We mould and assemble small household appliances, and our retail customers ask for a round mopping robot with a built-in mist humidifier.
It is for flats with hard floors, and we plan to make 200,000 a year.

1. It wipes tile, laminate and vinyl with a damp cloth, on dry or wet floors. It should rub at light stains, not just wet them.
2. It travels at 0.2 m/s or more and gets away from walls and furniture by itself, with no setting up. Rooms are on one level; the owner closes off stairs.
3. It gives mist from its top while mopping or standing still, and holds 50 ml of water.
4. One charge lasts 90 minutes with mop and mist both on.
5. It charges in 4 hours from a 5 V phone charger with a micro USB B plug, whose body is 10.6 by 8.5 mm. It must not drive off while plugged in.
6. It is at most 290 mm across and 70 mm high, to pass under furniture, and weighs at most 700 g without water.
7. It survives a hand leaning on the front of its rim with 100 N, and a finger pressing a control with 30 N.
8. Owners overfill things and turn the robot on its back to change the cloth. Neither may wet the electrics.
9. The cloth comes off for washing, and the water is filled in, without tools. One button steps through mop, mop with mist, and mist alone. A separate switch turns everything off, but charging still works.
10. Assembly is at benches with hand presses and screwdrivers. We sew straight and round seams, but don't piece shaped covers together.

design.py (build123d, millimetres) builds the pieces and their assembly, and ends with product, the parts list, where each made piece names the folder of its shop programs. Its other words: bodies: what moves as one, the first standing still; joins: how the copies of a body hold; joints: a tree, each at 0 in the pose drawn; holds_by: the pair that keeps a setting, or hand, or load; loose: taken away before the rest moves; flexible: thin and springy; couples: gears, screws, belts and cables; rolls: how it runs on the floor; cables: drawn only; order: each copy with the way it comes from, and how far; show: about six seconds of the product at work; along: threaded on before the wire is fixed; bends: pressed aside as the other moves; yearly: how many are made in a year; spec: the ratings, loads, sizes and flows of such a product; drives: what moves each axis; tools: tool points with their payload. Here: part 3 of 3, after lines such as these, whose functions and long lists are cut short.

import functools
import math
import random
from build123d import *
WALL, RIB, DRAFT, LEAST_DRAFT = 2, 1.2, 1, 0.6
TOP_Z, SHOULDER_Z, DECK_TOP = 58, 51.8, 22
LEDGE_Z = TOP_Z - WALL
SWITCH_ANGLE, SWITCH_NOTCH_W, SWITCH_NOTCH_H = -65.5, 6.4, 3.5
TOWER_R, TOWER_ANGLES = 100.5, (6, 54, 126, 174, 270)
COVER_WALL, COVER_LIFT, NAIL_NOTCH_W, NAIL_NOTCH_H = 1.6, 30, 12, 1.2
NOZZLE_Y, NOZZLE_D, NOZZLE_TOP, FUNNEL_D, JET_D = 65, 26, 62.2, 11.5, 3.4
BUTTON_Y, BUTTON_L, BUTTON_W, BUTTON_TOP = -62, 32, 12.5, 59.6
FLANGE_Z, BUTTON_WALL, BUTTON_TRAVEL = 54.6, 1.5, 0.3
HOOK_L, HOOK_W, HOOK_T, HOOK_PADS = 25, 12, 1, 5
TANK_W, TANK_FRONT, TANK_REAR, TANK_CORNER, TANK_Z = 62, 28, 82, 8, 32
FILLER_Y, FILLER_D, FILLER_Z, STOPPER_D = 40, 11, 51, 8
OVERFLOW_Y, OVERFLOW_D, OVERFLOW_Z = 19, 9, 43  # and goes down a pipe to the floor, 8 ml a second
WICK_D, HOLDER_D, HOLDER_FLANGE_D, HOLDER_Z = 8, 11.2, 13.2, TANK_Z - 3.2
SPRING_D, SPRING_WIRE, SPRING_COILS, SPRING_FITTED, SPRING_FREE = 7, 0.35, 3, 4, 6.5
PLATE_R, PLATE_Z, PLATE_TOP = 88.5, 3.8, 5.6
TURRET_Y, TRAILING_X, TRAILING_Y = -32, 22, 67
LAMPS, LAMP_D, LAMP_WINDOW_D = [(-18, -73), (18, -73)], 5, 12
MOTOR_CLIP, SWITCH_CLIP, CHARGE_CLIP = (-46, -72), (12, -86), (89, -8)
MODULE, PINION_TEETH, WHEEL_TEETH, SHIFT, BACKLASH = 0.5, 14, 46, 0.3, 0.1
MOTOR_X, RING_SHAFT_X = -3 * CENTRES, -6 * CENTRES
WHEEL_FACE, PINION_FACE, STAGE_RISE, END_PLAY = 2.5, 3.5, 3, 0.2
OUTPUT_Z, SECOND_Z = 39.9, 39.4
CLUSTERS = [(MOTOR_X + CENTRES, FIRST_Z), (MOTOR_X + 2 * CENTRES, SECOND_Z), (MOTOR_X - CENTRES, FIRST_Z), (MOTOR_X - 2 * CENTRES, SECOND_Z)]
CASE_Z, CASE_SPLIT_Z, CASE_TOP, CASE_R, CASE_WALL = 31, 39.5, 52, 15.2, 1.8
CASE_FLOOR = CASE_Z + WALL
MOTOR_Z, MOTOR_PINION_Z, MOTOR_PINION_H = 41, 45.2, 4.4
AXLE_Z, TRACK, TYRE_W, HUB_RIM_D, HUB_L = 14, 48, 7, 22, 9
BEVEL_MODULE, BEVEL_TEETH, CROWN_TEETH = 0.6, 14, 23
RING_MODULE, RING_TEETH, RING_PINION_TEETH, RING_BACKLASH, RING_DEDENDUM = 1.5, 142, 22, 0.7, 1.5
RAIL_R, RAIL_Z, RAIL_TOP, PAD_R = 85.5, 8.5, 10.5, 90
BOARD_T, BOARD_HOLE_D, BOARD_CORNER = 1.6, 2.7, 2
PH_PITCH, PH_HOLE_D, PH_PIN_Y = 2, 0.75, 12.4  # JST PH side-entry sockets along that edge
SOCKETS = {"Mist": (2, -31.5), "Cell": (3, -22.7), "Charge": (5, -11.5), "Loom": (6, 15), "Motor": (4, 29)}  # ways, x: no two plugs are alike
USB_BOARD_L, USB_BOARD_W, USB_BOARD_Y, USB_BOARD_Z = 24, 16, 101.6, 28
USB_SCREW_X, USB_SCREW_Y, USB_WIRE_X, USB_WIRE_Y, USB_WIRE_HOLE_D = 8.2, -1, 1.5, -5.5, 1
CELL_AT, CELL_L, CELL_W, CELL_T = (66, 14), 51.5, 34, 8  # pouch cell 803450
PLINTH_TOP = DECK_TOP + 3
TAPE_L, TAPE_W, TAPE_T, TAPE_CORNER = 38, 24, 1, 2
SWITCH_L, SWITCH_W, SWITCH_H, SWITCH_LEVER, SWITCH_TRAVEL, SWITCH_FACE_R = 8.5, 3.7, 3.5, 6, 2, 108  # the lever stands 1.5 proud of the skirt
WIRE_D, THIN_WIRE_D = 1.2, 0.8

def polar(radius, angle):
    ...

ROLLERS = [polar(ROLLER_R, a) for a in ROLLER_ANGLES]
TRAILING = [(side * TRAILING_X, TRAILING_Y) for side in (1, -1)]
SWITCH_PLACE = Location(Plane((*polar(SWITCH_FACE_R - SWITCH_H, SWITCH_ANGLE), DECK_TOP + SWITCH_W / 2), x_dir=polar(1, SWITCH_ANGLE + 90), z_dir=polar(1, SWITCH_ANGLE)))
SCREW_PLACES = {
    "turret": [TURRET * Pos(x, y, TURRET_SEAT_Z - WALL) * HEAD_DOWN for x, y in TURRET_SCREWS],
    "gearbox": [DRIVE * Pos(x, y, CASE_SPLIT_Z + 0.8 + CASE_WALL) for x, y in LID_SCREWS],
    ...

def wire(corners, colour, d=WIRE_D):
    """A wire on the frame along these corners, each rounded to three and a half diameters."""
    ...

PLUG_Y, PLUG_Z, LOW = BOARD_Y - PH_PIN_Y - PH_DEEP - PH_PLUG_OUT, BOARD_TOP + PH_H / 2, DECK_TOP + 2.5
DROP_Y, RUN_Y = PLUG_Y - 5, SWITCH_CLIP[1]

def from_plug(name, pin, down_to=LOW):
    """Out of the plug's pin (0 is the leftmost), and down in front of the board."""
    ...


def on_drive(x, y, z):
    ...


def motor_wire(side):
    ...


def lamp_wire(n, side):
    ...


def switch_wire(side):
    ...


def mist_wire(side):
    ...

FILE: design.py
def charge_wire(side):
    hole, y, high, clip = side * USB_WIRE_X, USB_BOARD_Y + USB_WIRE_Y, USB_BOARD_Z + 10, CHARGE_CLIP[0] + side
    x, way = from_plug("Charge", 4 * (side > 0), LOW + 6)
    way += [(x, RUN_Y - side, LOW + 6), (40, -76 - side, LOW + 6), (62 + side, -66, LOW), (clip, -25, LOW), (clip, 30, LOW), (72 + side, 58, LOW), (42, 80 + side, LOW)]
    return way + [(22, 91 + side, high), (hole, y + side * 0.01, high), (hole, y, USB_BOARD_Z + BOARD_T)]


def cell_wire(side):
    (x, way), end, z = from_plug("Cell", side + 1, LOW + 9.5), CELL_AT[0] + side * PH_PITCH, PLINTH_TOP + TAPE_T + CELL_T / 2
    return way + [(x, RUN_Y - side, LOW + 9.5), (end, -55, LOW + 9.5), (end, -30, z), (end, CELL_AT[1] - CELL_L / 2, z)]


def made(folder, material, finish, **more):
    return {"folder": folder, "material": material, "finish": finish, **more}


def bought(name, material, finish, grams):
    return {"bought": name, "material": material, "finish": finish, "grams": grams}


def upright(name, on, x, y, z):
    return {"name": name, "type": "hinge", "on": on, "moves": name, "at": [x, y, z], "axis": [0, 0, 1]}


def level(name, on, x, y, z=AXLE_Z):
    return {"name": name, "type": "hinge", "on": on, "moves": name, "at": [x, y, z], "axis": [1, 0, 0]}


def copies(name, count, first=1):
    return [f"{name}-{n}" for n in range(first, first + count)]


def screws(group):
    before = list(SCREW_PLACES)[:list(SCREW_PLACES).index(group)]
    return copies("Screw", len(SCREW_PLACES[group]), 1 + sum(len(SCREW_PLACES[g]) for g in before))


def put(names, way=None, travel=40, **more):
    return {"put": [names] if isinstance(names, str) else names, **({"from": way, "travel": travel} if way else {}), **more}


UP, DOWN, LEFT, RIGHT = [0, 0, 1], [0, 0, -1], [-1, 0, 0], [1, 0, 0]
RED, BLACK, WHITE, ACETAL = "#e8281e plastic", "black plastic", "white plastic", "acetal (POM)"
MOTOR = "small brushed DC motor 130, 3.7 V, 13000 rpm, knurled shaft"
SLIDE_SWITCH, TACT_SWITCH = "slide switch SPDT, 8.5 x 3.7, 2 mm travel, lever 6", "tactile switch 6 x 6 x 7, through-hole, 1.6 N"
STAGE, BEVEL, RING = WHEEL_TEETH / PINION_TEETH, CROWN_TEETH / BEVEL_TEETH, RING_TEETH / RING_PINION_TEETH
RATED, STALL, MOTOR_SPEED, EFFICIENCY = 0.0007, 0.0037, 10500 * 6, 0.65  # the motor's N m and degrees a second; four moulded stages
REDUCTION = STAGE ** 3 * BEVEL
HUBS = copies("Drive hub", 2) + copies("Idle hub", 2)
BEARING = "stainless ball bearing S6700ZZ, 10 x 15 x 4"
INNER_RINGS, OUTER_RINGS = copies("Bearing inner ring", 2), copies("Bearing outer ring", 2)
SOCKET_NAMES, PLUG_NAMES = [f"{name} socket-1" for name in SOCKETS], [f"{name} plug-1" for name in SOCKETS]
CLUSTER_NAMES = ["drive first gear", "drive second gear", "mop first gear", "mop second gear"]

product = {
    "name": "Round mopping robot with mist humidifier",
    "yearly": 200000,
    "pieces": {
        "Chassis": made("chassis", "ABS", BLACK),
        "Base plate": made("base_plate", "ABS", BLACK),
        "Ballast": made("ballast", "steel", "zinc steel"),
        "Shell": made("shell", "ABS", RED),
        "Top disc": made("top_disc", "ABS", RED),
        "Mist cover": made("mist_cover", "ABS", "#383534 plastic"),
        "Nozzle insert": made("nozzle_insert", "ABS", "#383534 plastic"),
        "Button cap": made("button_cap", "ABS", "chrome"),
        "Light pipe": made("light_pipe", "PC", "#241616 plastic"),
        "Button surround": made("button_surround", "ABS", BLACK),
        "Button boot": made("button_boot", "silicone", "white silicone"),
        "Cloth": made("cloth", "fabric", "white fabric"),
        "Felt core": made("felt_core", "felt", "white felt"),
        "Mop ring": made("mop_ring", "ABS", BLACK),
        "Ring roller": made("ring_roller", ACETAL, WHITE),
        "Tank": made("tank", "PP", WHITE),
        "Tank lid": made("tank_lid", "PP", BLACK, set=True),
        "Tank seal": made("tank_seal", "silicone", "white silicone"),
        "Wick holder": made("wick_holder", "PP", WHITE),
        "Wick spring": made("wick_spring", "stainless steel 304", "stainless steel"),
        "Piezo ring": made("piezo_ring", "silicone", "white silicone"),
        "Gearbox base": made("gearbox_base", "ABS", "dark grey plastic"),
        "Gearbox lid": made("gearbox_lid", "ABS", "dark grey plastic"),
        "Motor pinion": made("motor_pinion", ACETAL, WHITE),
        "Cluster gear": made("cluster_gear", ACETAL, WHITE),
        "Output gear": made("output_gear", ACETAL, WHITE),
        "Ring pinion": made("ring_pinion", ACETAL, WHITE),
        "Bevel pinion": made("bevel_pinion", ACETAL, WHITE),
        "Crown wheel": made("crown_wheel", ACETAL, WHITE),
        "Ring shaft": made("ring_shaft", "cold-heading steel C10C", "nickel"),
        "Drive shaft": made("drive_shaft", "cold-heading steel C10C", "nickel"),
        "Axle": made("axle", "stainless steel 304", "stainless steel"),
        "Turret top": made("turret_top", "ABS", BLACK),
        "Turret bottom": made("turret_bottom", "ABS", BLACK),
        "Drive hub": made("drive_hub", ACETAL, WHITE),
        "Idle hub": made("idle_hub", ACETAL, WHITE),
        "Tyre": made("tyre", "rubber NR", "grey rubber"),
        "Main board": made("main_board", "FR4", "green"),
        "Socket board": made("socket_board", "FR4", "green"),
        "Cell tape": made("cell_tape", "foam", "black foam"),
        "Motor": bought(MOTOR, "steel", "zinc steel", 16.6),
        "Motor shaft": bought(MOTOR, "steel", "steel", 0.27),
        "Cell": bought("lithium polymer pouch cell 803450, 3.7 V, 1500 mAh, with protection board and 10k NTC thermistor", "foil pouch, lithium polymer", "silver foil", 28.5),
        "Piezo disc": bought("piezo atomiser disc 16 mm, micro-perforated, 108 kHz, 1.5 W", "stainless steel 304", "stainless steel", 0.6),
        "Wick": bought("cotton humidifier wick 8 mm, cut to length", "felt", "white felt", 0.3),
        "Side switch": bought(SLIDE_SWITCH, "zinc steel", "blackened steel", 0.3),
        "Side switch lever": bought(SLIDE_SWITCH, "pom", BLACK, 0.04),
        "Tact switch": bought(TACT_SWITCH, "pa6", BLACK, 0.25),
        "Tact plunger": bought(TACT_SWITCH, "pom", BLACK, 0.05),
        "Violet lamp": {"bought": "LED 5", "finish": "violet plastic"},
        **{f"{name} socket": bought(f"JST PH header S{ways}B-PH-K, {ways} ways, 2 A", "pa6", WHITE, round(0.1 * ways, 2)) for name, (ways, x) in SOCKETS.items()},
        **{f"{name} plug": bought(f"JST PH plug PHR-{ways}, keyed, 2 A", "pa6", WHITE, round(0.07 * ways, 2)) for name, (ways, x) in SOCKETS.items()},
        "USB socket": bought("micro USB B receptacle, surface mount, 5 V 1.8 A", "stainless steel 304", "nickel", 0.3),
        "Hem elastic": bought("woven elastic tape 4 x 1.5, a loop of 625 mm, stretched 11%", "fabric", "white fabric", 2.5),
        "Hook pad": bought("self-adhesive hook tape pad 25 x 12", "pa6", WHITE, 0.2),
        "Shaft bush": bought("sintered bronze bush 3 x 6 x 4", "sintered bronze SINT-A50, oil-soaked", "bronze, brass-coloured", 0.56),
        "Bearing inner ring": bought(BEARING, "stainless steel 420", "stainless steel", 0.7),
        "Bearing outer ring": bought(BEARING, "stainless steel 420", "stainless steel", 1.2),
        "Turret clip": {**bought("shaft circlip DIN 471 10 x 1, groove 9.6 x 1.1", "spring steel", "blackened spring steel", 0.43), "flexible": True},
        "Gear pin": {"bought": "ISO2338 2x18"},
        "Trailing pin": {"bought": "ISO2338 2x14", "material": "stainless steel 304", "finish": "stainless steel"},
        "Screw": {"bought": "TAPPING 2.6x8"},
        "Nozzle screw": {"bought": "TAPPING 2.2x9.5", "material": "stainless steel 304", "finish": "stainless steel"},
    },
    "bodies": {
        "frame": ["Chassis-1"],
        "turret": ["Turret top-1", "Turret bottom-1", "Turret clip-1", "Shaft bush-1", *copies("Shaft bush", 2, 5), *INNER_RINGS, *screws("turret")],
        "wheel": ["Axle-1", "Crown wheel-1", *copies("Drive hub", 2), *copies("Tyre", 2)],
        "right trailing wheel": ["Idle hub-1", "Tyre-3"],
        "left trailing wheel": ["Idle hub-2", "Tyre-4"],
        "drive shaft": ["Drive shaft-1", "Bevel pinion-1", "Output gear-1"],
        "rotor": ["Motor shaft-1", "Motor pinion-1"],
        **{name: [gear] for name, gear in zip(CLUSTER_NAMES, copies("Cluster gear", 4))},
        "ring shaft": ["Ring shaft-1", "Ring pinion-1", "Output gear-2"],
        "mop ring": ["Mop ring-1", "Cloth-1", "Hem elastic-1", "Felt core-1", *copies("Hook pad", HOOK_PADS)],
        **{f"roller {n}": [roller] for n, roller in enumerate(copies("Ring roller", len(ROLLERS)), 1)},
        "button": ["Button cap-1", "Light pipe-1", "Tact plunger-1"],
        "switch": ["Side switch lever-1"],
        "cover": ["Mist cover-1"],
    },
    "joins": [
        ["Motor pinion-1", "Motor shaft-1", "press"],
        ["Output gear-1", "Drive shaft-1", "press"], ["Bevel pinion-1", "Drive shaft-1", "press"],
        ["Output gear-2", "Ring shaft-1", "press"], ["Ring pinion-1", "Ring shaft-1", "press"],
        *[[part, "Axle-1", "press"] for part in ["Crown wheel-1", *copies("Drive hub", 2)]],
        *[[t, h, "press"] for t, h in zip(copies("Tyre", 4), HUBS)],
        *[[bush, seat, "press"] for bush, seat in zip(copies("Shaft bush", 4), ["Turret top-1", "Gearbox base-1", "Gearbox lid-1", "Gearbox lid-1"])],
        *[[ring, "Turret top-1", "press"] for ring in INNER_RINGS], *[[ring, "Gearbox base-1", "press"] for ring in OUTER_RINGS], ["Turret clip-1", "Turret top-1", "snap"],
        *[[pad, "Mop ring-1", "glue"] for pad in copies("Hook pad", HOOK_PADS)],
        ["Button surround-1", "Top disc-1", "glue"], ["Button boot-1", "Top disc-1", "press"],
        ["Hem elastic-1", "Mop ring-1", "press"], ["Hem elastic-1", "Cloth-1", "sew"], ["Felt core-1", "Cloth-1", "sew"],
        ["Tank seal-1", "Tank lid-1", "press"], ["Tank-1", "Tank lid-1", "weld"],  # ultrasonic
        ["Light pipe-1", "Button cap-1", "glue"], ["Cell tape-1", "Chassis-1", "glue"], ["Cell-1", "Cell tape-1", "glue"],
        *[[lamp, "Chassis-1", "glue"] for lamp in copies("Violet lamp", 2)],
        *[[part, "Main board-1", "solder"] for part in ["Tact switch-1", *SOCKET_NAMES]],
        *[[plug, socket, "press"] for plug, socket in zip(PLUG_NAMES, SOCKET_NAMES)],
        ["USB socket-1", "Socket board-1", "solder"],
    ],
    "joints": [
        upright("turret", "frame", 0, TURRET_Y, CASE_FLOOR),
        level("wheel", "turret", 0, TURRET_Y),
        upright("mop ring", "frame", 0, 0, RAIL_Z + 1),
        upright("drive shaft", "frame", 0, TURRET_Y, OUTPUT_Z),
        upright("ring shaft", "frame", *on_drive(RING_SHAFT_X, 0, CASE_Z)),
        upright("rotor", "frame", *on_drive(MOTOR_X, 0, MOTOR_Z)),
        *[upright(name, "frame", *on_drive(x, 0, z + PINION_FACE)) for name, (x, z) in zip(CLUSTER_NAMES, CLUSTERS)],
        *[upright(f"roller {n}", "frame", x, y, RAIL_TOP) for n, (x, y) in enumerate(ROLLERS, 1)],
        level("right trailing wheel", "frame", *TRAILING[0]),
        level("left trailing wheel", "frame", *TRAILING[1]),
        # The cap only stands on the plunger, and the stroke ends inside the switch
        {"name": "button", "type": "slide", "on": "frame", "moves": "button", "at": [0, BUTTON_Y, BUTTON_TOP], "axis": DOWN, "range": [0, BUTTON_TRAVEL], "holds_by": ["Tact plunger-1", "Tact switch-1"]},
        {"name": "switch", "type": "slide", "on": "frame", "moves": "switch", "at": list(SWITCH_PLACE.position), "axis": [*polar(1, SWITCH_ANGLE + 90), 0], "range": [0, SWITCH_TRAVEL],
         "holds_by": ["Side switch lever-1", "Side switch-1"]},
        {"name": "cover", "type": "slide", "on": "frame", "moves": "cover", "at": [0, FILLER_Y, LEDGE_Z], "axis": UP, "range": [0, COVER_LIFT], "loose": True, "holds_by": ["Mist cover-1", "Tank seal-1"]},
    ],
    "bends": [["Button boot-1", "Button cap-1"]],
    # Drive shaft, turret and wheel are a differential: the shaft turns by the turret's angle less 23/14 of the wheel's.
    # The rollers are turned by the ring's rail, and have no couple
    "couples": [
        {"follows": "drive shaft", "drive": "wheel", "ratio": -BEVEL, "between": ["Bevel pinion-1", "Crown wheel-1"]},
        {"follows": "drive second gear", "drive": "drive shaft", "ratio": -STAGE, "between": ["Cluster gear-2", "Output gear-1"]},
        {"follows": "drive first gear", "drive": "drive second gear", "ratio": -STAGE, "between": ["Cluster gear-1", "Cluster gear-2"]},
        {"follows": "rotor", "drive": "drive first gear", "ratio": -STAGE, "between": ["Motor pinion-1", "Cluster gear-1"]},
        {"follows": "mop first gear", "drive": "rotor", "ratio": -1 / STAGE, "between": ["Cluster gear-3", "Motor pinion-1"]},
        {"follows": "mop second gear", "drive": "mop first gear", "ratio": -1 / STAGE, "between": ["Cluster gear-4", "Cluster gear-3"]},
        {"follows": "ring shaft", "drive": "mop second gear", "ratio": -1 / STAGE, "between": ["Output gear-2", "Cluster gear-4"]},
        {"follows": "mop ring", "drive": "ring shaft", "ratio": 1 / RING, "between": ["Mop ring-1", "Ring pinion-1"]},
    ],
    # The one motor turns the mop ring too, which takes 0.4 of its rated 0.7 mN m with a damp cloth; it is listed on the wheel alone
    "drives": [{"joint": "wheel", "by": ["Motor-1", "Motor shaft-1"], "rated": round(RATED * REDUCTION * EFFICIENCY, 3), "peak": round(STALL * REDUCTION * EFFICIENCY, 3),
                "speed": round(MOTOR_SPEED / REDUCTION)}],
    "tools": [{"on": "Tank-1", "at": [0, (TANK_FRONT + TANK_REAR) / 2, TANK_Z + 12], "payload_kg": 0.05}],

    "rolls": {"along": [0, -1, 0], "wheels": [["wheel", "Tyre-1"], ["wheel", "Tyre-2"], ["right trailing wheel", "Tyre-3"], ["left trailing wheel", "Tyre-4"]], "driven_by": "wheel"},
    # Supply rails
    #   USB, 5 V 0.55 A: socket board -> charge lead -> J5 -> TP4056 charger U1; the controller senses it and holds the motor off.
    #   Cell, 3.7 V 1.5 Ah: cell lead (plus, minus, thermistor) -> BT1 -> resettable fuse F1, 1.5 A.
    #   Switched 3.7 V, 1 A running, 1.8 A at stall: load switch Q1, worked by the side switch on J4, which is the stop for every load.
    #   Motor, 0.45 A, 1.25 A at stall: resettable fuse F2, 0.75 A, against a short; Q2 with flyback diode D1 -> J2 -> motor lead.
    #     The controller reads the shunt R17 against the supply, and stops the motor after 1 s over 0.25 A a volt (0.93 A at 3.7 V; a stall draws 0.33 A a volt).
    #   Atomiser, 0.5 A: Q3 switches the tap of the step-up inductor L1 (33 + 470 uH) at 108 kHz; C8 -> J6 -> mist lead, 14 V rms and 1.4 W in the disc.
    #   Violet lamps, 10 mA each: Q4 -> J4 -> lamp leads, in one loom with the switch's. The button SW1 and its light D2 are on the main board, with the controller U2.
    "cables": [
        *[wire(route(side), colour) for route in (motor_wire, switch_wire, charge_wire) for side, colour in ((1, "red"), (-1, "black"))],
        *[wire(cell_wire(side), colour) for side, colour in ((-1, "red"), (0, "black"), (1, "yellow"))],
        *[wire(lamp_wire(n, side), colour) for n in range(len(LAMPS)) for side, colour in ((1, "white"), (-1, "black"))],
        *[wire(mist_wire(side), colour, THIN_WIRE_D) for side, colour in ((1, "red"), (-1, "black"))],
    ],
    "order": [
        *[{"group": f"wheel {n}", "steps": [put(hub_name), put(f"Tyre-{n}", LEFT, 15)]} for n, hub_name in enumerate(HUBS, 1)],
        {"group": "axle", "steps": [put("Axle-1"), put("Crown wheel-1", RIGHT, 30), put("Shaft bush-5", LEFT, 15), put("Shaft bush-6", RIGHT, 15), put("@wheel 2", RIGHT, 15), put("@wheel 1", LEFT, 15)]},
        {"group": "drive shaft", "steps": [put("Drive shaft-1"), put("Output gear-1", UP, 15)]},
        {"group": "ring shaft", "steps": [put("Ring shaft-1"), put("Output gear-2", UP, 15)]},
        {"group": "turret top", "steps": [put("Turret top-1"), put("Shaft bush-1", DOWN, 20)]},
        {"group": "gearbox lid", "steps": [put("Gearbox lid-1"), put(copies("Shaft bush", 2, 3), DOWN, 15)]},
        # The bevel pinion is pressed on while turret and gearbox are open, with an anvil on the shaft's top
        {"group": "drive", "steps": [
            put("Gearbox base-1"), put("Shaft bush-2", DOWN, 10), put([INNER_RINGS[0], OUTER_RINGS[0]], DOWN, 10), put([INNER_RINGS[1], OUTER_RINGS[1]], UP, 10),
            put("@turret top", DOWN, 20), put("Turret clip-1", UP, 10), put("@drive shaft", UP, 25), put("Bevel pinion-1", DOWN, 15),
            put("@axle", DOWN, 20), put("Turret bottom-1", DOWN, 20), put(screws("turret"), DOWN, 20), put("@ring shaft", UP),
            put(["Motor-1", "Motor shaft-1"], DOWN, 25), put("Motor pinion-1", UP, 10), put(copies("Gear pin", 4), UP, 20), put(["Cluster gear-2", "Cluster gear-4"], UP, 15),
            put(["Cluster gear-1", "Cluster gear-3"], UP, 15), put("@gearbox lid", UP, 15), put(screws("gearbox"), UP, 20)]},
        {"group": "socket board", "steps": [put("Socket board-1"), put("USB socket-1", UP, 5)]},
        {"group": "main board", "steps": [put("Main board-1"), put(["Tact switch-1", "Tact plunger-1"], UP, 10), put(SOCKET_NAMES, UP, 10)]},
        {"group": "button", "steps": [put("Button cap-1"), put("Light pipe-1", UP, 12)]},
        {"group": "piezo", "steps": [put("Piezo ring-1"), put("Piezo disc-1", UP, 5)]},
        {"group": "tank", "steps": [
            put("Tank-1"), put("Tank lid-1", UP, 10), put("Tank seal-1", UP, 10), put("Wick holder-1", UP, 30), put("Wick spring-1", UP, 30), put("Wick-1", UP, 30),
            put("@piezo", UP, 10), put("Nozzle insert-1", UP, 10), put(copies("Nozzle screw", 2), UP, 15)]},
        {"group": "top", "steps": [
            put("Top disc-1"), put("Shell-1", DOWN), put(screws("disc"), DOWN, 30), put("Button surround-1", DOWN, 20), put("@button", DOWN, 20), put("Button boot-1", DOWN, 20)]},
        {"group": "mop ring", "steps": [put("Mop ring-1"), put(copies("Hook pad", HOOK_PADS), DOWN, 10)]},
        *[{"group": f"trailing {n}", "steps": [put(f"@wheel {n + 2}"), put(f"Trailing pin-{n}", LEFT, 15)]} for n in (1, 2)],
        {"group": "cloth", "steps": [put("Cloth-1"), put("Felt core-1", UP, 25), put("Hem elastic-1", UP, 10)]},
        put("Chassis-1"), put("@drive", UP, 40), put(screws("drive"), UP, 30), put("Ring pinion-1", DOWN, 15),
        put(copies("Violet lamp", 2), UP, 15), put(["Side switch-1", "Side switch lever-1"], UP, 15), put("@socket board", UP, 15), put(screws("socket board"), UP, 20),
        put("Ballast-1", UP, 15), put(screws("ballast"), UP, 20),
        put("Cell tape-1", UP, 15), put("Cell-1", UP, 15), put("@tank", UP, 30), put(screws("tank"), UP, 20), put("@main board", UP, 20), put(screws("main board"), UP, 20),
        put(PLUG_NAMES, [0, -1, 0], 8, path=[[0, -8, 0], [0, 0, 20]]), put("@top", UP, 45),
        # The robot is turned on its back, where all that follows lies in its seat until the base plate is screwed on
        put(screws("shell"), DOWN, 40), put("@trailing 1", DOWN, 30), put("@trailing 2", DOWN, 30), put("@mop ring", DOWN, 25), put(copies("Ring roller", len(ROLLERS)), DOWN, 15),
        put("Base plate-1", DOWN, 20), put(screws("base plate"), DOWN, 20),
        put("@cloth", DOWN, 25), put("Mist cover-1", UP, 15),
    ],
    "show": [
        {"move": {"switch": SWITCH_TRAVEL, "button": BUTTON_TRAVEL}, "seconds": 0.3},
        {"move": {"button": 0}, "light": True, "seconds": 0.2},
        {"move": {"wheel": 1440}, "seconds": 2, "steady": True},
        {"move": {"turret": -360}, "seconds": 1.2, "steady": True},
        {"move": {"wheel": 2880}, "seconds": 2, "steady": True},
    ],
    "spec": {"size": [258, 258, 62], "grams": 690, "volts": 3.7, "watts": 3, "run_hours": 1.5,
             "loads": [{"on": "Button cap-1", "newtons": 30, "way": DOWN}, {"on": "Shell-1", "newtons": 100, "way": DOWN, "at": [0, -TOWER_R, TOP_Z]}],  # a finger, a hand
             "flows": [{"of": "water", "bar": 0, "in": [0, FILLER_Y, LEDGE_Z - 1], "out": [0, NOZZLE_Y, HOLDER_Z + RIB + SPRING_FITTED / 2], "open": {"cover": COVER_LIFT}, "bore": 1.5},
                       {"of": "water", "bar": 0, "in": [0, OVERFLOW_Y, LEDGE_Z - 1], "out": [0, OVERFLOW_Y, PLATE_TOP], "bore": 8}]},
}
